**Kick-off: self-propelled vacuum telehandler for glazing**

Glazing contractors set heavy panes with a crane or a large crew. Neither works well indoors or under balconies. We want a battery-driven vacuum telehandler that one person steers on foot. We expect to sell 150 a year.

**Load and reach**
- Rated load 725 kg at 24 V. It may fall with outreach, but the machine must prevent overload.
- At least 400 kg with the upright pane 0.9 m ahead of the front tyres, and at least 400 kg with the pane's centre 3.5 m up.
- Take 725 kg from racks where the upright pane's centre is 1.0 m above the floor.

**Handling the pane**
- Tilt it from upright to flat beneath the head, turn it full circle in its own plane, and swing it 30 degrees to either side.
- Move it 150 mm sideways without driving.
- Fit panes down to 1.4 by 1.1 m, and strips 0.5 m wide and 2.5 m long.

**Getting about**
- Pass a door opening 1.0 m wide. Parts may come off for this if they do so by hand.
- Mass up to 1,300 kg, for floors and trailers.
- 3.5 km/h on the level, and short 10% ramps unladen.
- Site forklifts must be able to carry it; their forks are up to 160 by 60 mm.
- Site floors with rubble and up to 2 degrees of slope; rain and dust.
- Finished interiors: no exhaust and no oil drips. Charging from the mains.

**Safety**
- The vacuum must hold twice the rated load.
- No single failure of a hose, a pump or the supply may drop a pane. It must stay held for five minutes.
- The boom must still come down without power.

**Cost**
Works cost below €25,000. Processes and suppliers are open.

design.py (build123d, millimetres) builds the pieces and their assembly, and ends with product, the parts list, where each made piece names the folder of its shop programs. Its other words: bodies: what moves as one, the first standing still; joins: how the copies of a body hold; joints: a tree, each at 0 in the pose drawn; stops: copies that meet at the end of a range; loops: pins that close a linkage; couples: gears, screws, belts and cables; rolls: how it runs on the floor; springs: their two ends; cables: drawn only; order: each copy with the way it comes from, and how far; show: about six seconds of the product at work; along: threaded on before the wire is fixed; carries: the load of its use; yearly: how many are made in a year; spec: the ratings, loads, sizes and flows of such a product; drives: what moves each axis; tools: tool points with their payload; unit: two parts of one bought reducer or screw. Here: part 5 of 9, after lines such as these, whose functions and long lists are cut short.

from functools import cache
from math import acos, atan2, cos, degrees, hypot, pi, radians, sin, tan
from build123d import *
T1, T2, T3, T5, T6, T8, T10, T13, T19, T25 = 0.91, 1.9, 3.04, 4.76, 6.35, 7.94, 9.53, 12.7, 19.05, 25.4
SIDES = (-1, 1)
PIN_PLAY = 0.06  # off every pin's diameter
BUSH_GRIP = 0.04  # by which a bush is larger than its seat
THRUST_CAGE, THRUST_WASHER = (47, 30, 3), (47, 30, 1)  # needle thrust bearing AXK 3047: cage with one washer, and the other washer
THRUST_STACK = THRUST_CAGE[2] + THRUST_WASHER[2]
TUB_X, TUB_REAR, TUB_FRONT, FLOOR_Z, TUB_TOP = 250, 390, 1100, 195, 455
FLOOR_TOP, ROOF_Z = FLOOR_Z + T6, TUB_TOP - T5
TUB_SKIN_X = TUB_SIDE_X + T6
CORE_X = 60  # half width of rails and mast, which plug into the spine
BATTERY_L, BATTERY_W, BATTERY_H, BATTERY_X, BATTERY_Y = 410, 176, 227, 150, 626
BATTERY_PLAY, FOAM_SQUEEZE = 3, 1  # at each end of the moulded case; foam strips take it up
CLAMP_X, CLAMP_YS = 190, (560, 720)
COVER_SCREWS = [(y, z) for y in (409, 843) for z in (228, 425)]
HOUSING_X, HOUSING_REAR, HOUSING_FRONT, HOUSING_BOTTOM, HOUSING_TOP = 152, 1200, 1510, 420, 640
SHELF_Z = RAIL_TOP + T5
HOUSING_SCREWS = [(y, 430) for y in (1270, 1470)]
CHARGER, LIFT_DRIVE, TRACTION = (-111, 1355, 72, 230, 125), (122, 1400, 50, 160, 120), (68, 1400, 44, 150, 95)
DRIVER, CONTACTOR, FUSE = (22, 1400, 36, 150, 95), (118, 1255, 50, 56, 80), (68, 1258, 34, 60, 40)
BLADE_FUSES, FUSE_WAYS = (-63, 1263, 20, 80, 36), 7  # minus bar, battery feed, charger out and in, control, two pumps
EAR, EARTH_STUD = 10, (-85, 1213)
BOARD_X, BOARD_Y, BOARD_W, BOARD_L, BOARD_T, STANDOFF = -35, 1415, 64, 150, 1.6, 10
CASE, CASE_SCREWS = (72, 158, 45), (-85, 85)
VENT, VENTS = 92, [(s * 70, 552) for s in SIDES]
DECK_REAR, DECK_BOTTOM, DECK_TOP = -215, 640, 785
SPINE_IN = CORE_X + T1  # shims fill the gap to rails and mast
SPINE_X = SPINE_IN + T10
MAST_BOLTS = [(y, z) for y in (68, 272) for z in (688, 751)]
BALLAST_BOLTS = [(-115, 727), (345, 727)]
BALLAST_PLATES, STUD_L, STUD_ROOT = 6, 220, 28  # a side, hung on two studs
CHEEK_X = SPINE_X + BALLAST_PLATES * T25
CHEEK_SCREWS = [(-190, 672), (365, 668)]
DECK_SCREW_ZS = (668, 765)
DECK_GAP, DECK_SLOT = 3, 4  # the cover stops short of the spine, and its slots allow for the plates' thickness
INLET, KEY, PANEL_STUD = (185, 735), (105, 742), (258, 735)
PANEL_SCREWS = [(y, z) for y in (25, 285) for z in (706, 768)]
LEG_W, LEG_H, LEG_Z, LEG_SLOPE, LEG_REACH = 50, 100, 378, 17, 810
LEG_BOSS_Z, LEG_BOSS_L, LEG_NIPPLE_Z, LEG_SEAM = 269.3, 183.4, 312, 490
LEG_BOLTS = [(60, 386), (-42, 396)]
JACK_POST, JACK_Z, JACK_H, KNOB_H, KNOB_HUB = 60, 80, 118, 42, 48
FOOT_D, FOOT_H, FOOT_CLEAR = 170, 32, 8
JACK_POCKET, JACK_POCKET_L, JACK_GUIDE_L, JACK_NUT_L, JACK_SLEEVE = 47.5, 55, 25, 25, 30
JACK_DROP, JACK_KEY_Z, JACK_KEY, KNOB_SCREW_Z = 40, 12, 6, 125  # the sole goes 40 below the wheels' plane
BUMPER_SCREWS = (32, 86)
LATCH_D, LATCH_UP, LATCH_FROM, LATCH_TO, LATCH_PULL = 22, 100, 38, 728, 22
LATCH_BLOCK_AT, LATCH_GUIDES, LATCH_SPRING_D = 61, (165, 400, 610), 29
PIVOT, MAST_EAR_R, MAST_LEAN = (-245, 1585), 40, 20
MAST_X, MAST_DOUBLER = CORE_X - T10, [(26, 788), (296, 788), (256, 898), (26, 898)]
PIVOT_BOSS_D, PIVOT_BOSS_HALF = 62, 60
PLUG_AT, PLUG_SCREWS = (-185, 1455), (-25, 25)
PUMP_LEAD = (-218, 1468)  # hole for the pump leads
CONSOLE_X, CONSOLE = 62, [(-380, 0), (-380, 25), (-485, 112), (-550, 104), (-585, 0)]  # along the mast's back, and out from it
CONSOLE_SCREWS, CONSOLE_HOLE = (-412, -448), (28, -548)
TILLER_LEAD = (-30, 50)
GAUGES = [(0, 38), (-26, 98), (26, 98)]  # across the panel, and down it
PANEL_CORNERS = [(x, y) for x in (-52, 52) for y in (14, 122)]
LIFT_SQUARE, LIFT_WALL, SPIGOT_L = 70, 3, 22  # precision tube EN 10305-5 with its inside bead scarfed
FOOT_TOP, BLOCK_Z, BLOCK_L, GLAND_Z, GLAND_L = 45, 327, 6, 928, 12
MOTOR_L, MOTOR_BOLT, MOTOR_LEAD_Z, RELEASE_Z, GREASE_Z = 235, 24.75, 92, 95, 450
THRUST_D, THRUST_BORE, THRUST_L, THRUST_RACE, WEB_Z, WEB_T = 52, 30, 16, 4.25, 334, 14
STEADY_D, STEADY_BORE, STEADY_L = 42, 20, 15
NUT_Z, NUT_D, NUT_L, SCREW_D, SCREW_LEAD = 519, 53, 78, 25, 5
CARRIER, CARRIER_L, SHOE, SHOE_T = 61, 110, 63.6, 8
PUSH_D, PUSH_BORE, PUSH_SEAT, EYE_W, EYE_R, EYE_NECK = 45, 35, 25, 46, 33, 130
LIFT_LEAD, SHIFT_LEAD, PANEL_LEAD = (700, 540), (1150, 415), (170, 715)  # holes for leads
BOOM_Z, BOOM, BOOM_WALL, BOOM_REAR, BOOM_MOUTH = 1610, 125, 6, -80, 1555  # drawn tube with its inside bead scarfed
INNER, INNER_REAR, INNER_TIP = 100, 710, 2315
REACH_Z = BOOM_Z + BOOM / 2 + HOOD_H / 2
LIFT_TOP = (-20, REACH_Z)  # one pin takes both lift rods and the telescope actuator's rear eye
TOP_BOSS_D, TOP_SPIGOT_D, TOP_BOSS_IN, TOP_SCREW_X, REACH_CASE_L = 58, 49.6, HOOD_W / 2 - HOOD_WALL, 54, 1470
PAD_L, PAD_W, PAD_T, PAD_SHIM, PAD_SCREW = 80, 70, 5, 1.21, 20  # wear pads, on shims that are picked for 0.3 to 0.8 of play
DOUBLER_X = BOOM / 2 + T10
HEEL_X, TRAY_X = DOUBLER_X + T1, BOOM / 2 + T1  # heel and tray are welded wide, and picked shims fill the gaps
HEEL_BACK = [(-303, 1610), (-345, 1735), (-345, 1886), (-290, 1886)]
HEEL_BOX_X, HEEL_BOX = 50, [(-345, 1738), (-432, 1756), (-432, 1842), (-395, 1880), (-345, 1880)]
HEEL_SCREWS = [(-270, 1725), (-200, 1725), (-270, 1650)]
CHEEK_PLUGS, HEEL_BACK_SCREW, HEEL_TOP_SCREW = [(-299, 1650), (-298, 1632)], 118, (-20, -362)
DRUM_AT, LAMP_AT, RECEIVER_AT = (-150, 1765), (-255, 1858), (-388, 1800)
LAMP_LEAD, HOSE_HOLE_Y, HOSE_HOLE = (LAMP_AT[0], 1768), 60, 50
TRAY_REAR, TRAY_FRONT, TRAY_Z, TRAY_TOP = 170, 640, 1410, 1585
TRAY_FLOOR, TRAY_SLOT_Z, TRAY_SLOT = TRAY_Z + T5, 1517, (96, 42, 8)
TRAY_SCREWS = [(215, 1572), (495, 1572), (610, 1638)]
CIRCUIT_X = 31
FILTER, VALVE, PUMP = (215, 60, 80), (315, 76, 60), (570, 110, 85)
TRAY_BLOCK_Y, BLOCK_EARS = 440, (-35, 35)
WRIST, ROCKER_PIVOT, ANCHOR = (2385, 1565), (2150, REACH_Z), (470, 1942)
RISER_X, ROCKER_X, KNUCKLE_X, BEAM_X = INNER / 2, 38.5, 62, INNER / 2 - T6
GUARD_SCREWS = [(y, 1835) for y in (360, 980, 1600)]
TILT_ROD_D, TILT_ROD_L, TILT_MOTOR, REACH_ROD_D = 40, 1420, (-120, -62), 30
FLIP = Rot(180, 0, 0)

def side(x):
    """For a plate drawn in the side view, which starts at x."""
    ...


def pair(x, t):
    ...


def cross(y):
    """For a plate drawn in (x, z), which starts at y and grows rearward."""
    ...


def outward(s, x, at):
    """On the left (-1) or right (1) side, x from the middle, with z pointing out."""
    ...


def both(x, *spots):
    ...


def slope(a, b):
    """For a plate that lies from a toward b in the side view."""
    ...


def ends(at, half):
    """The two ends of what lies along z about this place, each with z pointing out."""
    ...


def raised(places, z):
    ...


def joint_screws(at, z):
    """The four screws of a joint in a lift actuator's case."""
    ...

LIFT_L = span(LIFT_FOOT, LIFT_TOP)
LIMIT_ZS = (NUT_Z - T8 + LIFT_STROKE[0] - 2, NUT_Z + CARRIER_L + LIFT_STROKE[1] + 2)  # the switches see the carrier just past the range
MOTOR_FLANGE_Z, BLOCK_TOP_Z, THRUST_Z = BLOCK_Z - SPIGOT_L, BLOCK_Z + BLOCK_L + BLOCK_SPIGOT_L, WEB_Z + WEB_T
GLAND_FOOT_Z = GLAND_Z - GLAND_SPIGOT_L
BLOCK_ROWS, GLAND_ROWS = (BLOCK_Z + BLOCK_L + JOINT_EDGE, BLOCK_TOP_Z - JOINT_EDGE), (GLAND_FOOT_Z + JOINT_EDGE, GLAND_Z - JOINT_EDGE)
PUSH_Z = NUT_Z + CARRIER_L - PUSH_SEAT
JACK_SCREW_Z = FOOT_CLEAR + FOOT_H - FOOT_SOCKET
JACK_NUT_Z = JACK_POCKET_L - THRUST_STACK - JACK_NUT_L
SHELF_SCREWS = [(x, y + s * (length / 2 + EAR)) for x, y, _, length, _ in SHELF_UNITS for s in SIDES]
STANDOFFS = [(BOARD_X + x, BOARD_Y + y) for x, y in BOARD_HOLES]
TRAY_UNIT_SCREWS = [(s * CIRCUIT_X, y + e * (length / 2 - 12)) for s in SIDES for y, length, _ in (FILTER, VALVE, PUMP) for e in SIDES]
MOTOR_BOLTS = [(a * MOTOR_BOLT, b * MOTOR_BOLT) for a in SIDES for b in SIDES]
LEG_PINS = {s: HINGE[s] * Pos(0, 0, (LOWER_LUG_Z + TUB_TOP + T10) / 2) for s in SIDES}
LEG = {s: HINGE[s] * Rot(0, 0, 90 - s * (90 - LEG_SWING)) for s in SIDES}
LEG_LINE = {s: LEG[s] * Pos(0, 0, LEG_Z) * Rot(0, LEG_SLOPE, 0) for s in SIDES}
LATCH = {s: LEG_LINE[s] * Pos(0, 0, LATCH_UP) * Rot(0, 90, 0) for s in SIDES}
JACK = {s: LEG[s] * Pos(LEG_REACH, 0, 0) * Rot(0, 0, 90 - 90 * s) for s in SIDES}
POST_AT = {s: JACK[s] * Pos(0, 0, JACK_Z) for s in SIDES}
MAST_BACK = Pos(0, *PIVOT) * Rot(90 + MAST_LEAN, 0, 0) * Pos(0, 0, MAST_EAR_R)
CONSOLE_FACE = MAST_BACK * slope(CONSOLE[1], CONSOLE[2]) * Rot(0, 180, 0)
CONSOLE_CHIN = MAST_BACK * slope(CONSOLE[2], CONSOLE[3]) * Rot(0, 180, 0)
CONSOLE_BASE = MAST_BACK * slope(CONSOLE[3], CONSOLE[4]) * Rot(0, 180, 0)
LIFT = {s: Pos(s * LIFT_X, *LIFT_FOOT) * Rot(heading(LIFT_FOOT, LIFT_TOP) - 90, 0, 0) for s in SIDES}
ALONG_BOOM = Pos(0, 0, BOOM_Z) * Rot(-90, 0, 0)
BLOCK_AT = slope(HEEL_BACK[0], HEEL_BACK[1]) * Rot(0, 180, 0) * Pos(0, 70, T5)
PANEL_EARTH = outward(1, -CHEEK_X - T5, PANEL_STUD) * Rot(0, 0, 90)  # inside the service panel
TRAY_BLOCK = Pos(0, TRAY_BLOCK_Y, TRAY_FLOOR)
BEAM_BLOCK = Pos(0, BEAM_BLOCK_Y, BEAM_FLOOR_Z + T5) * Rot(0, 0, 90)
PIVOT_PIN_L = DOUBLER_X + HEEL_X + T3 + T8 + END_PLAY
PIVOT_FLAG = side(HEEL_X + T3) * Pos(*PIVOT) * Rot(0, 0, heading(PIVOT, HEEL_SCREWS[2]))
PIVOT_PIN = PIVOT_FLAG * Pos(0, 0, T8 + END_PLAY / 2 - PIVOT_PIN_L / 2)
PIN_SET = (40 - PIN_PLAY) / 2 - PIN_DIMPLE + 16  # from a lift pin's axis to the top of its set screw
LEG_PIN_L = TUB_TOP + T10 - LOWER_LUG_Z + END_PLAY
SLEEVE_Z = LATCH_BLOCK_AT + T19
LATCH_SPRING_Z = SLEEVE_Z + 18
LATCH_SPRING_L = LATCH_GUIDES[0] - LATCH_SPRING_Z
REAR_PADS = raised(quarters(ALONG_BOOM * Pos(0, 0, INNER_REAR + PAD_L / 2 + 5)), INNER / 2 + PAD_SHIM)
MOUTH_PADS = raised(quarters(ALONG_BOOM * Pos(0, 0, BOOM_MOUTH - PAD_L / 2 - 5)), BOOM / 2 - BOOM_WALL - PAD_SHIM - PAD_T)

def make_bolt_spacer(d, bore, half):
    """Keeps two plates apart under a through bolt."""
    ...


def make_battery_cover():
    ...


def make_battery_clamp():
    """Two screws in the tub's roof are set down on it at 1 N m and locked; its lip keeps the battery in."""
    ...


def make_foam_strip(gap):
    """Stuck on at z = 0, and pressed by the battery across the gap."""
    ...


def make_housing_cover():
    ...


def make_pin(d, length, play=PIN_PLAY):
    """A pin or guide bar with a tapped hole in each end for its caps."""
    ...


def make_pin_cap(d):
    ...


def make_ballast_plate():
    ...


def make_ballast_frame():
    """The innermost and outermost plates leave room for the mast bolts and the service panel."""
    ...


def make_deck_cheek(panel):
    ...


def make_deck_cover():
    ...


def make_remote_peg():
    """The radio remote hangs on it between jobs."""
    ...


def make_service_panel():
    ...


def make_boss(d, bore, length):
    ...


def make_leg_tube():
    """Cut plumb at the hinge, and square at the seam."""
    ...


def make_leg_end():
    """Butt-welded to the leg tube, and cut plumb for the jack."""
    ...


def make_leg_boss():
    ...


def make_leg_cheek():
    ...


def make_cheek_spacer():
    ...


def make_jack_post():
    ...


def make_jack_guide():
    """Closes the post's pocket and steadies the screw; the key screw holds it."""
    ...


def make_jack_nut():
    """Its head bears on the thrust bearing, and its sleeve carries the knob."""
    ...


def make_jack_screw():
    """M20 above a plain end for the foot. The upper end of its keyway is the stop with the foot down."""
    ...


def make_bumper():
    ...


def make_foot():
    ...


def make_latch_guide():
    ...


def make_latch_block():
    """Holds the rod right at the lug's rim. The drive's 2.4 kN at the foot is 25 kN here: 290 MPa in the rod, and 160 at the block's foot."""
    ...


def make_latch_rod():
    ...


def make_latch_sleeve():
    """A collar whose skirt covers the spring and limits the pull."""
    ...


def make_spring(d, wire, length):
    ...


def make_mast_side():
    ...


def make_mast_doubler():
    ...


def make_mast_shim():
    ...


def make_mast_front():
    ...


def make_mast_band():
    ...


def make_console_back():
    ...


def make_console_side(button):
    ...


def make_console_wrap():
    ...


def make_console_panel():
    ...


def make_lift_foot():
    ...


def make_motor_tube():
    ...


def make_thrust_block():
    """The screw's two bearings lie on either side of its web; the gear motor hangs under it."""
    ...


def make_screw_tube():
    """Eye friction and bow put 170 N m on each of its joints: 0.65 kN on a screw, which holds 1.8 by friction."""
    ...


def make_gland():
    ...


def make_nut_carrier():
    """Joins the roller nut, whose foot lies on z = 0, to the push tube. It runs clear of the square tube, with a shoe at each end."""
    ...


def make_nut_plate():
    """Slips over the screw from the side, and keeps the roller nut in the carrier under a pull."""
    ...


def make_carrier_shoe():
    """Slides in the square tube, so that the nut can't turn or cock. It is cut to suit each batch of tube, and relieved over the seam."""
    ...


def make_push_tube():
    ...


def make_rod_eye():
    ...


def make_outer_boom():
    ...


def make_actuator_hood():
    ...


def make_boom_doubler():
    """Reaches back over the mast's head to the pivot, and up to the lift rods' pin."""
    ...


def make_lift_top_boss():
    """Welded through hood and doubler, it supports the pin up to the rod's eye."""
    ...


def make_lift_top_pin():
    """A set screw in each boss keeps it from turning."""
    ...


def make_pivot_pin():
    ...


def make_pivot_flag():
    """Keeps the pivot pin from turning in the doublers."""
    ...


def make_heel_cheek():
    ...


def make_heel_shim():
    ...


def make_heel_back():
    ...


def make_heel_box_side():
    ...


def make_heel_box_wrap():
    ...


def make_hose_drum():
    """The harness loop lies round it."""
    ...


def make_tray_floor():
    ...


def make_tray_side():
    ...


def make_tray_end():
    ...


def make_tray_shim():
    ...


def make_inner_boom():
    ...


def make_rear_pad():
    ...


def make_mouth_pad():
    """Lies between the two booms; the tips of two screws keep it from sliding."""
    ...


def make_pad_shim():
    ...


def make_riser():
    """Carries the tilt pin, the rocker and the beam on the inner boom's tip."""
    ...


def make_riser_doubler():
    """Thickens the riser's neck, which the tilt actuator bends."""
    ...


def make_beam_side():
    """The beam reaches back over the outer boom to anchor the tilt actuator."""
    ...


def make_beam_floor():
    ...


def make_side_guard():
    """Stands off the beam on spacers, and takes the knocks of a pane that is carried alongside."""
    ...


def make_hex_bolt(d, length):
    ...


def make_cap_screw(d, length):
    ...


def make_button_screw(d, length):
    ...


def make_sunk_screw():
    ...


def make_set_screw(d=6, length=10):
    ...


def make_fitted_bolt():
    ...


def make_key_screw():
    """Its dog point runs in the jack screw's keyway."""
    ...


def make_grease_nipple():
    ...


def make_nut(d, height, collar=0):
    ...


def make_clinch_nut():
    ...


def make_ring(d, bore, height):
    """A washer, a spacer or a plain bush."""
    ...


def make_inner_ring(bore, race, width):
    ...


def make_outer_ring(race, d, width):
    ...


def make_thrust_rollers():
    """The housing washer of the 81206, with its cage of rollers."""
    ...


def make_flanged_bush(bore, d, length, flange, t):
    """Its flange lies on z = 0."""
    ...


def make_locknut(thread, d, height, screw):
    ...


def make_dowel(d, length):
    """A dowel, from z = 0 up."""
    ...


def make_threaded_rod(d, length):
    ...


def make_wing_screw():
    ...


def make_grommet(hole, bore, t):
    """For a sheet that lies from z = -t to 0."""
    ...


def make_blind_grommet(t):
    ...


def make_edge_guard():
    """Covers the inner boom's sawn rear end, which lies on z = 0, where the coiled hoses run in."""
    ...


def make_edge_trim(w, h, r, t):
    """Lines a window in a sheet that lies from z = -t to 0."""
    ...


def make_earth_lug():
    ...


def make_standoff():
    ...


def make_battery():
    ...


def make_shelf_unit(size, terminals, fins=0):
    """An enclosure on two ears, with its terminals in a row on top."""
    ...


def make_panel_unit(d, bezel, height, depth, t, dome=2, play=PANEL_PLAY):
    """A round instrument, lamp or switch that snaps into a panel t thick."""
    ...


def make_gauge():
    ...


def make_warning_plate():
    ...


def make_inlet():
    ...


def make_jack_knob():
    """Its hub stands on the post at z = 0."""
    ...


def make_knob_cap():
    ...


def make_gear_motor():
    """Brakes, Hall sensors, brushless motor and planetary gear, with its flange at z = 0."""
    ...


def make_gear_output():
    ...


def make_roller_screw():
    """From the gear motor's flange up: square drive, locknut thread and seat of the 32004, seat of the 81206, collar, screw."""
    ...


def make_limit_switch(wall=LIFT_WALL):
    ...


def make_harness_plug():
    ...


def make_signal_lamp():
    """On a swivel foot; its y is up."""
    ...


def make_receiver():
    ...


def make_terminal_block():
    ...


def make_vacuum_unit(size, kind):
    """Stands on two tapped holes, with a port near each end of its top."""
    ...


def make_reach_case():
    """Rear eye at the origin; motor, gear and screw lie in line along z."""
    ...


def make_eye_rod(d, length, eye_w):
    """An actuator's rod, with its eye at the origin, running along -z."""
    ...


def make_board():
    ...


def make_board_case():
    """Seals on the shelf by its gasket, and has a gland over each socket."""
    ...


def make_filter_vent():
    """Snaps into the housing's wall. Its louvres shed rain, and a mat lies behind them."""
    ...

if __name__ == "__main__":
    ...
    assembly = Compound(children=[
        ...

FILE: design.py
        *[at * make_mast_side() for at in pair(MAST_X, T10)],  # Mast side
        *[outward(1, 0, at) * make_bolt_spacer(42, 22, MAST_X) for at in MAST_BOLTS],  # Mast spacer
        outward(1, 0, PIVOT) * make_boss(PIVOT_BOSS_D, 46, 2 * PIVOT_BOSS_HALF),  # Pivot boss-1
        Pos(0, 0, 0) * make_mast_front(),  # Mast front-1
        MAST_BACK * Pos(0, -50, 0) * make_mast_band(),  # Mast band-1
        *[at * make_mast_doubler() for at in pair(CORE_X, T3)],  # Mast doubler
        *[at * make_flanged_bush(40, 46, 33, 54, 2) for at in both(PIVOT_BOSS_HALF, PIVOT)],  # Bush 40
        *[at * make_mast_shim() for at in pair(CORE_X, T1)],  # Mast shim
        *[outward(-1, SPINE_X, at) * make_fitted_bolt() for at in MAST_BOLTS],  # Mast bolt
        *[outward(1, SPINE_X, at) * make_ring(37, 21, 3) for at in MAST_BOLTS],  # Washer M20
        *[outward(1, SPINE_X + 3, at) * make_nut(20, 18) for at in MAST_BOLTS],  # Nut M20
        outward(-1, SPINE_X, PANEL_LEAD) * make_grommet(34, 29, 2 * T10 + T1),  # Panel grommet-1
        outward(-1, CORE_X, PUMP_LEAD) * make_grommet(24, 16, T10),  # Hose grommet-1
        MAST_BACK * Pos(*CONSOLE_HOLE) * make_grommet(30, 22, T6),  # Mast grommet-1
        MAST_BACK * make_console_wrap(),  # Console wrap-1
        *[CONSOLE_FACE * Pos(*at, -T2) * FLIP * make_clinch_nut() for at in PANEL_CORNERS],  # Clinch nut
        MAST_BACK * make_console_back(),  # Console back-1
        MAST_BACK * side(-CONSOLE_X) * make_console_side(False),  # Left console side-1
        MAST_BACK * side(CONSOLE_X - T2) * make_console_side(True),  # Right console side-1
        *[MAST_BACK * Pos(0, y, T3) * make_cap_screw(6, 10) for y in CONSOLE_SCREWS],  # Cap screw M6x10
        MAST_BACK * outward(1, CONSOLE_X, (-525, 48)) * make_panel_unit(22, 38, 24, 30, T2, 8),  # Stop button-1
        CONSOLE_CHIN * Pos(-30, 32, 0) * make_panel_unit(22, 27, 16, 24, T2, 9),  # Vacuum lamp-1
        CONSOLE_BASE * Pos(*TILLER_LEAD) * make_grommet(12, 7.2, T2),  # Console grommet-1
        CONSOLE_FACE * make_console_panel(),  # Console panel-1
        *[CONSOLE_FACE * Pos(*at, T2) * make_button_screw(4, 6) for at in PANEL_CORNERS],  # Button screw M4x6
        CONSOLE_FACE * Pos(*GAUGES[0], T2) * Rot(0, 0, 180) * make_gauge(),  # Battery gauge-1
        *[CONSOLE_FACE * Pos(*at, T2) * Rot(0, 0, 180) * make_gauge() for at in GAUGES[1:]],  # Vacuum gauge
        MAST_BACK * Pos(0, -220, 0) * make_warning_plate(),  # Warning plate-1
        outward(-1, CORE_X, PLUG_AT) * make_harness_plug(),  # Harness plug-1
        *[outward(-1, CORE_X, PLUG_AT) * Pos(x, 26, 4) * make_button_screw(6, 12) for x in PLUG_SCREWS],  # Button screw M6x12
        # Ballast and deck boxes
        *[at * make_threaded_rod(16, STUD_L) for at in both(SPINE_IN - STUD_ROOT + STUD_L, *BALLAST_BOLTS)],  # Ballast stud
        *[at * make_ballast_frame() for at in pair(SPINE_X, T25)],  # Ballast frame
        *[at * make_ballast_plate() for at in pair(SPINE_X + 1 * T25, T25)],  # Ballast plate
        *[at * make_ballast_plate() for at in pair(SPINE_X + 2 * T25, T25)],  # Ballast plate
        *[at * make_ballast_plate() for at in pair(SPINE_X + 3 * T25, T25)],  # Ballast plate
        *[at * make_ballast_plate() for at in pair(SPINE_X + 4 * T25, T25)],  # Ballast plate
        *[at * make_ballast_frame() for at in pair(CHEEK_X - T25, T25)],  # Ballast frame
        side(-CHEEK_X - T5) * make_deck_cheek(True),  # Left deck cheek-1
        Pos(-(CHEEK_X + SPINE_X + DECK_GAP) / 2, 0, 0) * make_deck_cover(),  # Deck cover-1
        Pos(-97, 45, DECK_TOP) * make_remote_peg(),  # Remote peg-1
        side(CHEEK_X) * make_deck_cheek(False),  # Right deck cheek-1
        Pos((CHEEK_X + SPINE_X + DECK_GAP) / 2, 0, 0) * make_deck_cover(),  # Deck cover-2
        *[at * make_ring(50, 17, 3) for at in both(CHEEK_X + T5, *BALLAST_BOLTS)],  # Wide washer
        *[at * make_nut(16, 14.8) for at in both(CHEEK_X + T5 + 3, *BALLAST_BOLTS)],  # Nut M16
        *[at * make_button_screw(6, 12) for at in both(CHEEK_X + T5, *CHEEK_SCREWS)],  # Button screw M6x12
        *[cross(DECK_REAR + 2) * Pos(s * x, z) * make_button_screw(6, 12) for s in SIDES for x in (SPINE_X + T25 / 2, CHEEK_X - T25 / 2) for z in DECK_SCREW_ZS],  # Button screw M6x12
        side(-CHEEK_X - T5 - T2) * make_service_panel(),  # Service panel-1
        outward(-1, CHEEK_X + T5 + T2, PANEL_STUD) * make_button_screw(5, 10),  # Panel earth stud-1
        PANEL_EARTH * make_earth_lug(),  # Earth lug-1
        PANEL_EARTH * Pos(0, 0, 1) * make_nut(5, 4.7),  # Nut M5-1
        *[outward(-1, CHEEK_X + T5 + T2, at) * make_button_screw(4, 6) for at in PANEL_SCREWS],  # Button screw M4x6
        outward(-1, CHEEK_X + T5 + T2, INLET) * Rot(0, 0, 90) * make_inlet(),  # Charger inlet-1
        outward(-1, CHEEK_X + T5 + T2, KEY) * make_panel_unit(22, 28, 8, 24, T2),  # Key switch-1
        # Batteries and controls
        *[Pos(s * BATTERY_X, BATTERY_Y + e * (BATTERY_L / 2 + BATTERY_PLAY), FLOOR_TOP + T10 / 2) * Rot(90 * e, 0, 0) * make_foam_strip(BATTERY_PLAY) for s in SIDES for e in SIDES],  # Stop foam
        *[at * Rot(0, 0, 90) * make_foam_strip(BATTERY_X - BATTERY_W / 2 - CORE_X) for at in both(CORE_X, (BATTERY_Y, FLOOR_TOP + BATTERY_H / 2))],  # Rail foam
        *[Pos(s * BATTERY_X, BATTERY_Y, FLOOR_TOP) * Rot(0, 0, 90 - 90 * s) * make_battery() for s in SIDES],  # Battery
        *[Pos(s * BATTERY_X, sum(CLAMP_YS) / 2, FLOOR_TOP + BATTERY_H) * Rot(0, 0, 90 - 90 * s) * make_battery_clamp() for s in SIDES],  # Battery clamp
        *[Pos(s * CLAMP_X, y, TUB_TOP) * make_nut(8, 4) for s in SIDES for y in CLAMP_YS],  # Thin nut M8
        *[Pos(s * CLAMP_X, y, FLOOR_TOP + BATTERY_H + T3 + 30) * make_hex_bolt(8, 30) for s in SIDES for y in CLAMP_YS],  # Bolt M8x30
        *[at * make_battery_cover() for at in pair(TUB_SKIN_X, T3)],  # Battery cover
        *[at * make_button_screw(6, 10) for at in both(TUB_SKIN_X + T3, *COVER_SCREWS)],  # Button screw M6x10
        Pos(*CHARGER[:2], SHELF_Z) * make_shelf_unit(CHARGER, 2, 8),  # Charger-1
        Pos(*LIFT_DRIVE[:2], SHELF_Z) * make_shelf_unit(LIFT_DRIVE, 5, 8),  # Lift drive-1
        Pos(*TRACTION[:2], SHELF_Z) * make_shelf_unit(TRACTION, 5, 6),  # Traction controller-1
        Pos(*DRIVER[:2], SHELF_Z) * make_shelf_unit(DRIVER, 5, 6),  # Actuator driver-1
        Pos(*CONTACTOR[:2], SHELF_Z) * make_shelf_unit(CONTACTOR, 2, 0),  # Contactor-1
        Pos(*FUSE[:2], SHELF_Z) * make_shelf_unit(FUSE, 2, 0),  # Main fuse-1
        Pos(*BLADE_FUSES[:2], SHELF_Z) * make_shelf_unit(BLADE_FUSES, FUSE_WAYS, 0),  # Blade fuses-1
        *[Pos(*at, SHELF_Z + 3) * make_button_screw(5, 8) for at in SHELF_SCREWS],  # Button screw M5x8
        Pos(*EARTH_STUD, SHELF_Z) * make_earth_lug(),  # Earth lug-2
        Pos(*EARTH_STUD, SHELF_Z + 1) * make_button_screw(5, 8),  # Earth stud-1
        *[Pos(*at, SHELF_Z) * make_standoff() for at in STANDOFFS],  # Standoff
        Pos(BOARD_X, BOARD_Y, SHELF_Z + STANDOFF) * make_board(),  # Control board-1
        *[Pos(*at, SHELF_Z + STANDOFF + BOARD_T) * make_cap_screw(3, 6) for at in STANDOFFS],  # Cap screw M3x6
        Pos(BOARD_X, BOARD_Y, SHELF_Z) * make_board_case(),  # Board case-1
        *[Pos(BOARD_X, BOARD_Y + y, SHELF_Z + 3) * make_cap_screw(4, 8) for y in CASE_SCREWS],  # Cap screw M4x8
        *[Pos(x, HOUSING_FRONT, z) * Rot(-90, 0, 0) * make_filter_vent() for x, z in VENTS],  # Filter vent
        Pos(0, 0, 0) * make_housing_cover(),  # Housing cover-1
        *[at * make_button_screw(5, 8) for at in both(HOUSING_X + T2, *HOUSING_SCREWS)],  # Button screw M5x8
        # Left stabilizer
        LEG_LINE[-1] * make_leg_tube(),  # Leg tube-1
        LEG_LINE[-1] * make_leg_end(),  # Leg end-1
        LEG[-1] * Pos(0, 0, LEG_BOSS_Z) * Rot(0, 0, -90) * make_leg_boss(),  # Leg boss-1
        LEG[-1] * Rot(0, 0, -90) * outward(-1, LEG_W / 2, (0, LEG_NIPPLE_Z)) * make_grease_nipple(),  # Grease nipple-1
        *[LEG[-1] * cross(y) * make_leg_cheek() for y in (-LEG_W / 2, LEG_W / 2 + T6)],  # Leg cheek

        LEG[-1] * cross(0) * Pos(*LEG_BOLTS[1]) * make_cheek_spacer(),  # Cheek spacer-1
        POST_AT[-1] * make_jack_post(),  # Jack post-1
        LATCH[-1] * Pos(0, 0, LATCH_BLOCK_AT) * make_latch_block(),  # Latch block-1
        *[LATCH[-1] * Pos(0, 0, z) * make_latch_guide() for z in LATCH_GUIDES],  # Latch guide
        *[at * make_flanged_bush(30, 36, 30, 44, 1.5) for at in ends(LEG[-1] * Pos(0, 0, LEG_BOSS_Z + LEG_BOSS_L / 2), LEG_BOSS_L / 2)],  # Bush 30
        *[LEG[-1] * cross(0) * Pos(*at) * Rot(0, 180, 0) * Pos(0, 0, LEG_W / 2 + T6) * make_hex_bolt(12, 80) for at in LEG_BOLTS],  # Bolt M12x80
        *[LEG[-1] * cross(0) * Pos(*at) * Rot(0, 180, 0) * FLIP * Pos(0, 0, LEG_W / 2 + T6) * make_nut(12, 10.8, 3.6) for at in LEG_BOLTS],  # Lock nut M12
        POST_AT[-1] * cross(-JACK_POST / 2) * make_bumper(),  # Bumper-1
        *[POST_AT[-1] * cross(-JACK_POST / 2) * Pos(0, z, 5) * make_ring(12, 6.4, 1.6) for z in BUMPER_SCREWS],  # Washer M6
        *[POST_AT[-1] * cross(-JACK_POST / 2) * Pos(0, z, 6.6) * make_button_screw(6, 12) for z in BUMPER_SCREWS],  # Button screw M6x12
        LEG_PINS[-1] * make_pin(30, LEG_PIN_L),  # Leg pin-1
        *[at * make_pin_cap(38) for at in ends(LEG_PINS[-1], LEG_PIN_L / 2)],  # Small pin cap
        LEG_PINS[-1] * FLIP * Pos(0, 0, LEG_PIN_L / 2 + T5) * make_wing_screw(),  # Wing screw-1
        LEG_PINS[-1] * Pos(0, 0, LEG_PIN_L / 2 + T5) * make_button_screw(10, 20),  # Button screw M10x20-10
        LATCH[-1] * Pos(0, 0, SLEEVE_Z) * make_latch_sleeve(),  # Latch sleeve-1
        LATCH[-1] * Pos(0, 0, LATCH_SPRING_Z) * make_spring(LATCH_SPRING_D, 2, LATCH_SPRING_L),  # Latch spring-1
        LATCH[-1] * make_latch_rod(),  # Latch rod-1
        LATCH[-1] * Pos(-LATCH_D / 2 - 10, 0, SLEEVE_Z + 9) * Rot(0, -90, 0) * make_set_screw(),  # Set screw-2
        POST_AT[-1] * Pos(0, 0, JACK_POCKET_L - THRUST_WASHER[2]) * make_ring(*THRUST_WASHER),  # Thrust washer-1
        POST_AT[-1] * Pos(0, 0, JACK_POCKET_L - THRUST_STACK) * make_ring(*THRUST_CAGE),  # Thrust cage-1
        POST_AT[-1] * Pos(0, 0, JACK_NUT_Z) * make_jack_nut(),  # Jack nut-1
        POST_AT[-1] * make_jack_guide(),  # Jack guide-1
        JACK[-1] * Pos(0, 0, JACK_SCREW_Z) * make_jack_screw(),  # Jack screw-1
        POST_AT[-1] * Pos(0, JACK_POST / 2, JACK_KEY_Z) * Rot(-90, 0, 0) * make_ring(16, 8.4, 1.6),  # Washer M8-1
        POST_AT[-1] * Pos(0, JACK_POST / 2 + 1.6, JACK_KEY_Z) * Rot(-90, 0, 0) * make_key_screw(),  # Key screw-1
        JACK[-1] * Pos(0, 0, FOOT_CLEAR) * make_foot(),  # Foot-1
        JACK[-1] * Pos(0, 0, FOOT_CLEAR + 7) * FLIP * make_button_screw(10, 20),  # Button screw M10x20-11
        POST_AT[-1] * Pos(0, 0, JACK_H) * make_jack_knob(),  # Jack knob-1
        POST_AT[-1] * Pos(0, 0, JACK_H + KNOB_H) * make_knob_cap(),  # Knob cap-1
        POST_AT[-1] * Pos(0, (JACK_SLEEVE - PIN_PLAY) / 2 + 8, KNOB_SCREW_Z) * Rot(-90, 0, 0) * make_set_screw(),  # Set screw-3
        # Right stabilizer
        LEG_LINE[1] * make_leg_tube(),  # Leg tube-2
        LEG_LINE[1] * make_leg_end(),  # Leg end-2
        LEG[1] * Pos(0, 0, LEG_BOSS_Z) * Rot(0, 0, 90) * make_leg_boss(),  # Leg boss-2
        LEG[1] * Rot(0, 0, 90) * outward(-1, LEG_W / 2, (0, LEG_NIPPLE_Z)) * make_grease_nipple(),  # Grease nipple-2
        *[LEG[1] * cross(y) * make_leg_cheek() for y in (-LEG_W / 2, LEG_W / 2 + T6)],  # Leg cheek
        LEG[1] * cross(0) * Pos(*LEG_BOLTS[1]) * make_cheek_spacer(),  # Cheek spacer-2
        POST_AT[1] * make_jack_post(),  # Jack post-2
        LATCH[1] * Pos(0, 0, LATCH_BLOCK_AT) * make_latch_block(),  # Latch block-2
        *[LATCH[1] * Pos(0, 0, z) * make_latch_guide() for z in LATCH_GUIDES],  # Latch guide
        *[at * make_flanged_bush(30, 36, 30, 44, 1.5) for at in ends(LEG[1] * Pos(0, 0, LEG_BOSS_Z + LEG_BOSS_L / 2), LEG_BOSS_L / 2)],  # Bush 30
        *[LEG[1] * cross(0) * Pos(*at) * Pos(0, 0, LEG_W / 2 + T6) * make_hex_bolt(12, 80) for at in LEG_BOLTS],  # Bolt M12x80
        *[LEG[1] * cross(0) * Pos(*at) * FLIP * Pos(0, 0, LEG_W / 2 + T6) * make_nut(12, 10.8, 3.6) for at in LEG_BOLTS],  # Lock nut M12
        POST_AT[1] * cross(-JACK_POST / 2) * make_bumper(),  # Bumper-2
        *[POST_AT[1] * cross(-JACK_POST / 2) * Pos(0, z, 5) * make_ring(12, 6.4, 1.6) for z in BUMPER_SCREWS],  # Washer M6
        *[POST_AT[1] * cross(-JACK_POST / 2) * Pos(0, z, 6.6) * make_button_screw(6, 12) for z in BUMPER_SCREWS],  # Button screw M6x12
        LEG_PINS[1] * make_pin(30, LEG_PIN_L),  # Leg pin-2
        *[at * make_pin_cap(38) for at in ends(LEG_PINS[1], LEG_PIN_L / 2)],  # Small pin cap
        LEG_PINS[1] * FLIP * Pos(0, 0, LEG_PIN_L / 2 + T5) * make_wing_screw(),  # Wing screw-2
        LEG_PINS[1] * Pos(0, 0, LEG_PIN_L / 2 + T5) * make_button_screw(10, 20),  # Button screw M10x20-12
        LATCH[1] * Pos(0, 0, SLEEVE_Z) * make_latch_sleeve(),  # Latch sleeve-2
        LATCH[1] * Pos(0, 0, LATCH_SPRING_Z) * make_spring(LATCH_SPRING_D, 2, LATCH_SPRING_L),  # Latch spring-2
        LATCH[1] * make_latch_rod(),  # Latch rod-2
        LATCH[1] * Pos(-LATCH_D / 2 - 10, 0, SLEEVE_Z + 9) * Rot(0, -90, 0) * make_set_screw(),  # Set screw-4
        POST_AT[1] * Pos(0, 0, JACK_POCKET_L - THRUST_WASHER[2]) * make_ring(*THRUST_WASHER),  # Thrust washer-2
        POST_AT[1] * Pos(0, 0, JACK_POCKET_L - THRUST_STACK) * make_ring(*THRUST_CAGE),  # Thrust cage-2
        POST_AT[1] * Pos(0, 0, JACK_NUT_Z) * make_jack_nut(),  # Jack nut-2
        POST_AT[1] * make_jack_guide(),  # Jack guide-2
        JACK[1] * Pos(0, 0, JACK_SCREW_Z) * make_jack_screw(),  # Jack screw-2
        POST_AT[1] * Pos(0, JACK_POST / 2, JACK_KEY_Z) * Rot(-90, 0, 0) * make_ring(16, 8.4, 1.6),  # Washer M8-2
        POST_AT[1] * Pos(0, JACK_POST / 2 + 1.6, JACK_KEY_Z) * Rot(-90, 0, 0) * make_key_screw(),  # Key screw-2
        JACK[1] * Pos(0, 0, FOOT_CLEAR) * make_foot(),  # Foot-2
        JACK[1] * Pos(0, 0, FOOT_CLEAR + 7) * FLIP * make_button_screw(10, 20),  # Button screw M10x20-13
        POST_AT[1] * Pos(0, 0, JACK_H) * make_jack_knob(),  # Jack knob-2
        POST_AT[1] * Pos(0, 0, JACK_H + KNOB_H) * make_knob_cap(),  # Knob cap-2
        POST_AT[1] * Pos(0, (JACK_SLEEVE - PIN_PLAY) / 2 + 8, KNOB_SCREW_Z) * Rot(-90, 0, 0) * make_set_screw(),  # Set screw-5
        # Boom
        ALONG_BOOM * make_outer_boom(),  # Outer boom-1
        Pos(0, 0, REACH_Z - BOOM_Z) * ALONG_BOOM * make_actuator_hood(),  # Actuator hood-1
        *[at * make_boom_doubler() for at in pair(BOOM / 2, T10)],  # Boom doubler
        *[at * make_lift_top_boss() for at in both(TOP_BOSS_IN, LIFT_TOP)],  # Lift top boss
        Pos(0, HOSE_HOLE_Y, BOOM_Z - BOOM / 2) * FLIP * make_grommet(HOSE_HOLE, HOSE_HOLE - 5, BOOM_WALL),  # Boom grommet-1
        ALONG_BOOM * make_inner_boom(),  # Inner boom-1
        *[at * make_riser() for at in pair(RISER_X, T10)],  # Riser
        *[at * make_riser_doubler() for at in pair(RISER_X + T10, T13)],  # Riser doubler
        outward(1, 0, WRIST) * make_boss(52, 36, 120),  # Wrist boss-1
        Pos(0, 0, 0) * make_beam_floor(),  # Beam floor-1
        *[at * make_beam_side() for at in pair(BEAM_X, T6)],  # Beam side
        *[at * make_flanged_bush(30, 36, 30, 44, 1.5) for at in both(60, WRIST)],  # Bush 30
        ALONG_BOOM * Pos(0, 0, INNER_REAR) * make_edge_guard(),  # Edge guard-1
        *[at * make_pad_shim() for at in raised(REAR_PADS, -PAD_SHIM)],  # Pad shim
        *[at * make_rear_pad() for at in REAR_PADS],  # Rear pad
        *[at * Pos(0, s * PAD_SCREW, PAD_T - 0.58) * make_sunk_screw() for at in REAR_PADS for s in SIDES],  # Sunk screw
        *[at * make_pad_shim() for at in raised(MOUTH_PADS, PAD_T)],  # Pad shim
        *[at * make_mouth_pad() for at in MOUTH_PADS],  # Mouth pad
        *[at * Pos(0, s * PAD_SCREW, PAD_T + PAD_SHIM + BOOM_WALL) * make_button_screw(6, 10) for at in MOUTH_PADS for s in SIDES],  # Button screw M6x10
        Pos(0, *LIFT_TOP) * Rot(-90, 0, 0) * make_reach_case(),  # Reach case-1
        Pos(0, *ROCKER_PIVOT) * Rot(-90, 0, 0) * make_eye_rod(REACH_ROD_D, 1120, 51),  # Reach rod-1
        outward(1, 0, LIFT_TOP) * make_lift_top_pin(),  # Lift top pin-1
        *[Pos(s * TOP_SCREW_X, *LIFT_TOP) * Rot(90, 0, 0) * Pos(0, 0, PIN_SET) * make_set_screw(10, 16) for s in SIDES],  # Set screw M10x16
        Pos(0, 0, TRAY_Z) * make_tray_floor(),  # Tray floor-1
        *[at * make_tray_side() for at in pair(TRAY_X, T3)],  # Tray side
        *[at * make_tray_shim() for at in pair(BOOM / 2, T1)],  # Tray shim
        *[at * make_tray_end() for at in [cross(TRAY_REAR + T3), cross(TRAY_FRONT)]],  # Tray end
        *[Pos(s * CIRCUIT_X, FILTER[0], TRAY_FLOOR) * make_vacuum_unit(FILTER, "filter") for s in SIDES],  # Filter
        *[Pos(s * CIRCUIT_X, VALVE[0], TRAY_FLOOR) * make_vacuum_unit(VALVE, "valve") for s in SIDES],  # Valve
        *[Pos(s * CIRCUIT_X, PUMP[0], TRAY_FLOOR) * make_vacuum_unit(PUMP, "pump") for s in SIDES],  # Pump
        *[Pos(*at, TRAY_Z) * FLIP * make_button_screw(5, 10) for at in TRAY_UNIT_SCREWS],  # Button screw M5x10
        cross(TRAY_REAR) * Pos(0, TRAY_SLOT_Z) * make_edge_trim(*TRAY_SLOT, T3),  # Tray grommet-1
        TRAY_BLOCK * make_terminal_block(),  # Relay block-1
        *[TRAY_BLOCK * Pos(x, 0, 3) * make_button_screw(5, 8) for x in BLOCK_EARS],  # Button screw M5x8
        *[at * make_button_screw(5, 8) for at in both(TRAY_X + T3, *TRAY_SCREWS)],  # Button screw M5x8
        BEAM_BLOCK * make_terminal_block(),  # Terminal block-1
        *[BEAM_BLOCK * Pos(x, 0, 3) * make_button_screw(5, 8) for x in BLOCK_EARS],  # Button screw M5x8
        *[outward(-1, RISER_X, at) * make_ring(12, 6.4, 10) for at in GUARD_SCREWS],  # Guard spacer
        side(-RISER_X - 10 - T3) * make_side_guard(),  # Side guard-1
        *[outward(-1, RISER_X + 10 + T3, at) * make_button_screw(6, 20) for at in GUARD_SCREWS],  # Button screw M6x20
        Pos(0, 0, 0) * make_heel_back(),  # Heel back-1
        *[at * make_heel_cheek() for at in pair(HEEL_X, T3)],  # Heel cheek
        *[at * make_heel_shim() for at in pair(DOUBLER_X, T1)],  # Heel shim
        slope(*HEEL_BACK[:2]) * Pos(0, 90, 0) * make_mast_band(),  # Mast band-2
        Pos(0, 0, 0) * make_heel_box_wrap(),  # Heel box wrap-1
        *[at * make_heel_box_side() for at in pair(HEEL_BOX_X - T5, T5)],  # Heel box side
        BLOCK_AT * make_terminal_block(),  # Terminal block-2
        *[BLOCK_AT * Pos(x, 0, 3) * make_button_screw(5, 8) for x in BLOCK_EARS],  # Button screw M5x8
        outward(-1, HEEL_X + T3, LAMP_AT) * Rot(0, 0, -90) * make_signal_lamp(),  # Signal lamp-1
        *[outward(1, -HEEL_X, (LAMP_AT[0] + s * 16, LAMP_AT[1])) * make_button_screw(6, 10) for s in SIDES],  # Button screw M6x10
        outward(-1, HEEL_X + T3, LAMP_LEAD) * make_grommet(8, 4.2, T3),  # Lamp grommet-1
        outward(-1, HEEL_X + T3, DRUM_AT) * make_hose_drum(),  # Hose drum-1
        outward(-1, HEEL_X + T3 + 17, DRUM_AT) * make_ring(12, 6.4, 1.6),  # Washer M6-5
        outward(-1, HEEL_X + T3 + 18.6, DRUM_AT) * make_button_screw(6, 30),  # Button screw M6x30-1
        outward(1, -HEEL_X, DRUM_AT) * make_nut(6, 5.2),  # Nut M6-1
        outward(1, HEEL_BOX_X, RECEIVER_AT) * Rot(0, 0, 90) * make_receiver(),  # Receiver-1
        *[outward(1, HEEL_BOX_X + 11, (RECEIVER_AT[0], RECEIVER_AT[1] + s * 32)) * make_cap_screw(5, 16) for s in SIDES],  # Cap screw M5x16
        # Blanking screws in the holes for the receiver's other side and for options
        *[outward(-1, HEEL_BOX_X, (RECEIVER_AT[0], RECEIVER_AT[1] + s * 32)) * make_button_screw(5, 8) for s in SIDES],  # Button screw M5x8
        Pos(*HEEL_TOP_SCREW, HEEL_BOX[4][1]) * make_button_screw(5, 8),  # Button screw M5x8-33
        slope(*HEEL_BACK[:2]) * Pos(0, HEEL_BACK_SCREW, 0) * make_ring(12, 6.4, 1.6),  # Washer M6-6
        slope(*HEEL_BACK[:2]) * Pos(0, HEEL_BACK_SCREW, 1.6) * make_button_screw(6, 10),  # Button screw M6x10-19
        *[at * make_button_screw(4, 6) for at in both(HEEL_X + T3, *CHEEK_PLUGS)],  # Button screw M4x6
        # The heel's screws and the pivot
        *[at * make_button_screw(6, 12) for at in both(HEEL_X + T3, *HEEL_SCREWS)[:-1]],  # Button screw M6x12
        PIVOT_PIN * make_pivot_pin(),  # Pivot pin-1
        PIVOT_FLAG * make_pivot_flag(),  # Pivot flag-1
        outward(1, HEEL_X + T3 + T8, HEEL_SCREWS[2]) * make_button_screw(6, 20),  # Button screw M6x20-4
        *[at * make_pin_cap(52) for at in ends(PIVOT_PIN, PIVOT_PIN_L / 2)],  # Large pin cap
        *[at * make_button_screw(10, 20) for at in ends(PIVOT_PIN, PIVOT_PIN_L / 2 + T5)],  # Button screw M10x20
        # Left lift actuator
        LIFT[-1] * make_thrust_block(),  # Thrust block-1
        LIFT[-1] * Pos(0, 0, THRUST_Z + THRUST_L - THRUST_RACE) * make_ring(THRUST_D, THRUST_BORE, THRUST_RACE),  # Thrust bearing inner ring-1
        LIFT[-1] * Pos(0, 0, THRUST_Z) * make_thrust_rollers(),  # Thrust bearing outer ring-1
        LIFT[-1] * Pos(0, 0, MOTOR_FLANGE_Z) * make_roller_screw(),  # Roller screw-1
        LIFT[-1] * Pos(0, 0, NUT_Z) * make_ring(NUT_D, SCREW_D + 0.1, NUT_L),  # Roller nut-1
        LIFT[-1] * Pos(0, 0, WEB_Z) * FLIP * make_inner_ring(STEADY_BORE, 31, STEADY_L),  # Steady bearing inner ring-1
        LIFT[-1] * Pos(0, 0, WEB_Z) * FLIP * make_outer_ring(31, STEADY_D, 12),  # Steady bearing outer ring-1
        LIFT[-1] * Pos(0, 0, WEB_Z - STEADY_L - 9.6) * make_locknut(20, 32, 9.6, False),  # Screw nut-1
        LIFT[-1] * Pos(0, 0, MOTOR_FLANGE_Z) * make_gear_motor(),  # Lift motor-1
        LIFT[-1] * Pos(0, 0, MOTOR_FLANGE_Z) * make_gear_output(),  # Lift motor shaft-1
        *[LIFT[-1] * Pos(*at, BLOCK_TOP_Z) * make_cap_screw(5, 100) for at in MOTOR_BOLTS],  # Cap screw M5x100
        LIFT[-1] * Pos(0, 0, NUT_Z) * make_nut_carrier(),  # Nut carrier-1
        LIFT[-1] * Pos(0, 0, NUT_Z) * make_carrier_shoe(),  # Carrier shoe-1
        LIFT[-1] * Pos(0, 0, NUT_Z - T8) * make_nut_plate(),  # Nut plate-1
        *[LIFT[-1] * Pos(*at, NUT_Z - T8) * FLIP * make_cap_screw(5, 30) for at in MOTOR_BOLTS],  # Cap screw M5x30
        LIFT[-1] * Pos(0, 0, PUSH_Z) * make_push_tube(),  # Push tube-1
        *[at * make_dowel(8, 14) for at in ends(LIFT[-1] * Pos(0, 0, PUSH_Z + PUSH_SEAT / 2) * Rot(0, 90, 0), CARRIER / 2 - 14)],  # Carrier dowel
        LIFT[-1] * Pos(0, 0, NUT_Z + CARRIER_L) * make_carrier_shoe(),  # Carrier shoe-2
        *[LIFT[-1] * Pos(*at, NUT_Z + CARRIER_L + SHOE_T) * make_cap_screw(5, 20) for at in MOTOR_BOLTS],  # Cap screw M5x20
        LIFT[-1] * make_motor_tube(),  # Motor tube-1
        *[at * make_button_screw(8, 12) for at in joint_screws(LIFT[-1], BLOCK_Z - SPIGOT_L / 2)],  # Button screw M8x12
        LIFT[-1] * make_lift_foot(),  # Lift foot-1
        *[at * make_button_screw(8, 12) for at in joint_screws(LIFT[-1], FOOT_TOP + SPIGOT_L / 2)],  # Button screw M8x12
        *[at * make_flanged_bush(40, 46, 33, 54, 2) for at in ends(LIFT[-1] * Rot(0, 90, 0), LIFT_SQUARE / 2)],  # Bush 40
        LIFT[-1] * make_screw_tube(),  # Screw tube-1
        *[at * make_button_screw(8, 12) for z in BLOCK_ROWS for at in joint_screws(LIFT[-1], z)],  # Button screw M8x12
        LIFT[-1] * make_gland(),  # Gland-1
        LIFT[-1] * Pos(0, 0, GLAND_FOOT_Z) * make_ring(50 + BUSH_GRIP, 45.06, 40),  # Gland bush-1
        LIFT[-1] * Pos(0, 0, GLAND_Z + GLAND_L - 7) * make_ring(55 + BUSH_GRIP, 45, 7),  # Wiper-1
        *[at * make_button_screw(8, 12) for z in GLAND_ROWS for at in joint_screws(LIFT[-1], z)],  # Button screw M8x12
        LIFT[-1] * Pos(0, -LIFT_SQUARE / 2, MOTOR_LEAD_Z) * Rot(90, 0, 0) * make_grommet(32, 27, LIFT_WALL),  # Motor grommet-1
        *[LIFT[-1] * Pos(0, -LIFT_SQUARE / 2, z) * Rot(90, 0, 0) * make_limit_switch() for z in LIMIT_ZS],  # Limit switch
        LIFT[-1] * Pos(0, LIFT_SQUARE / 2, GREASE_Z) * Rot(-90, 0, 0) * make_blind_grommet(LIFT_WALL),  # Grease plug-1
        LIFT[-1] * Pos(0, LIFT_SQUARE / 2, RELEASE_Z) * Rot(-90, 0, 0) * make_blind_grommet(LIFT_WALL),  # Release plug-1
        LIFT[-1] * Pos(0, 0, LIFT_L) * make_rod_eye(),  # Rod eye-1
        LIFT[-1] * Pos(-PUSH_D / 2, 0, LIFT_L - EYE_NECK - PUSH_SEAT / 2) * Rot(0, 90, 0) * make_dowel(10, PUSH_D),  # Eye dowel-1
        LIFT[-1] * Pos(0, 0, LIFT_L) * Rot(0, 90, 0) * Pos(0, 0, -EYE_W / 2) * make_ring(46 + BUSH_GRIP, 40, EYE_W),  # Eye bush-1
        # Right lift actuator
        LIFT[1] * make_thrust_block(),  # Thrust block-2
        LIFT[1] * Pos(0, 0, THRUST_Z + THRUST_L - THRUST_RACE) * make_ring(THRUST_D, THRUST_BORE, THRUST_RACE),  # Thrust bearing inner ring-2
        LIFT[1] * Pos(0, 0, THRUST_Z) * make_thrust_rollers(),  # Thrust bearing outer ring-2
        LIFT[1] * Pos(0, 0, MOTOR_FLANGE_Z) * make_roller_screw(),  # Roller screw-2
        LIFT[1] * Pos(0, 0, NUT_Z) * make_ring(NUT_D, SCREW_D + 0.1, NUT_L),  # Roller nut-2
        LIFT[1] * Pos(0, 0, WEB_Z) * FLIP * make_inner_ring(STEADY_BORE, 31, STEADY_L),  # Steady bearing inner ring-2
        LIFT[1] * Pos(0, 0, WEB_Z) * FLIP * make_outer_ring(31, STEADY_D, 12),  # Steady bearing outer ring-2
        LIFT[1] * Pos(0, 0, WEB_Z - STEADY_L - 9.6) * make_locknut(20, 32, 9.6, False),  # Screw nut-2
        LIFT[1] * Pos(0, 0, MOTOR_FLANGE_Z) * make_gear_motor(),  # Lift motor-2
        LIFT[1] * Pos(0, 0, MOTOR_FLANGE_Z) * make_gear_output(),  # Lift motor shaft-2
        *[LIFT[1] * Pos(*at, BLOCK_TOP_Z) * make_cap_screw(5, 100) for at in MOTOR_BOLTS],  # Cap screw M5x100
        LIFT[1] * Pos(0, 0, NUT_Z) * make_nut_carrier(),  # Nut carrier-2
        LIFT[1] * Pos(0, 0, NUT_Z) * make_carrier_shoe(),  # Carrier shoe-3
        LIFT[1] * Pos(0, 0, NUT_Z - T8) * make_nut_plate(),  # Nut plate-2
        *[LIFT[1] * Pos(*at, NUT_Z - T8) * FLIP * make_cap_screw(5, 30) for at in MOTOR_BOLTS],  # Cap screw M5x30
        LIFT[1] * Pos(0, 0, PUSH_Z) * make_push_tube(),  # Push tube-2
        *[at * make_dowel(8, 14) for at in ends(LIFT[1] * Pos(0, 0, PUSH_Z + PUSH_SEAT / 2) * Rot(0, 90, 0), CARRIER / 2 - 14)],  # Carrier dowel
        LIFT[1] * Pos(0, 0, NUT_Z + CARRIER_L) * make_carrier_shoe(),  # Carrier shoe-4
        *[LIFT[1] * Pos(*at, NUT_Z + CARRIER_L + SHOE_T) * make_cap_screw(5, 20) for at in MOTOR_BOLTS],  # Cap screw M5x20
        LIFT[1] * make_motor_tube(),  # Motor tube-2
        *[at * make_button_screw(8, 12) for at in joint_screws(LIFT[1], BLOCK_Z - SPIGOT_L / 2)],  # Button screw M8x12
        LIFT[1] * make_lift_foot(),  # Lift foot-2
        *[at * make_button_screw(8, 12) for at in joint_screws(LIFT[1], FOOT_TOP + SPIGOT_L / 2)],  # Button screw M8x12
        *[at * make_flanged_bush(40, 46, 33, 54, 2) for at in ends(LIFT[1] * Rot(0, 90, 0), LIFT_SQUARE / 2)],  # Bush 40
        LIFT[1] * make_screw_tube(),  # Screw tube-2
        *[at * make_button_screw(8, 12) for z in BLOCK_ROWS for at in joint_screws(LIFT[1], z)],  # Button screw M8x12
        LIFT[1] * make_gland(),  # Gland-2
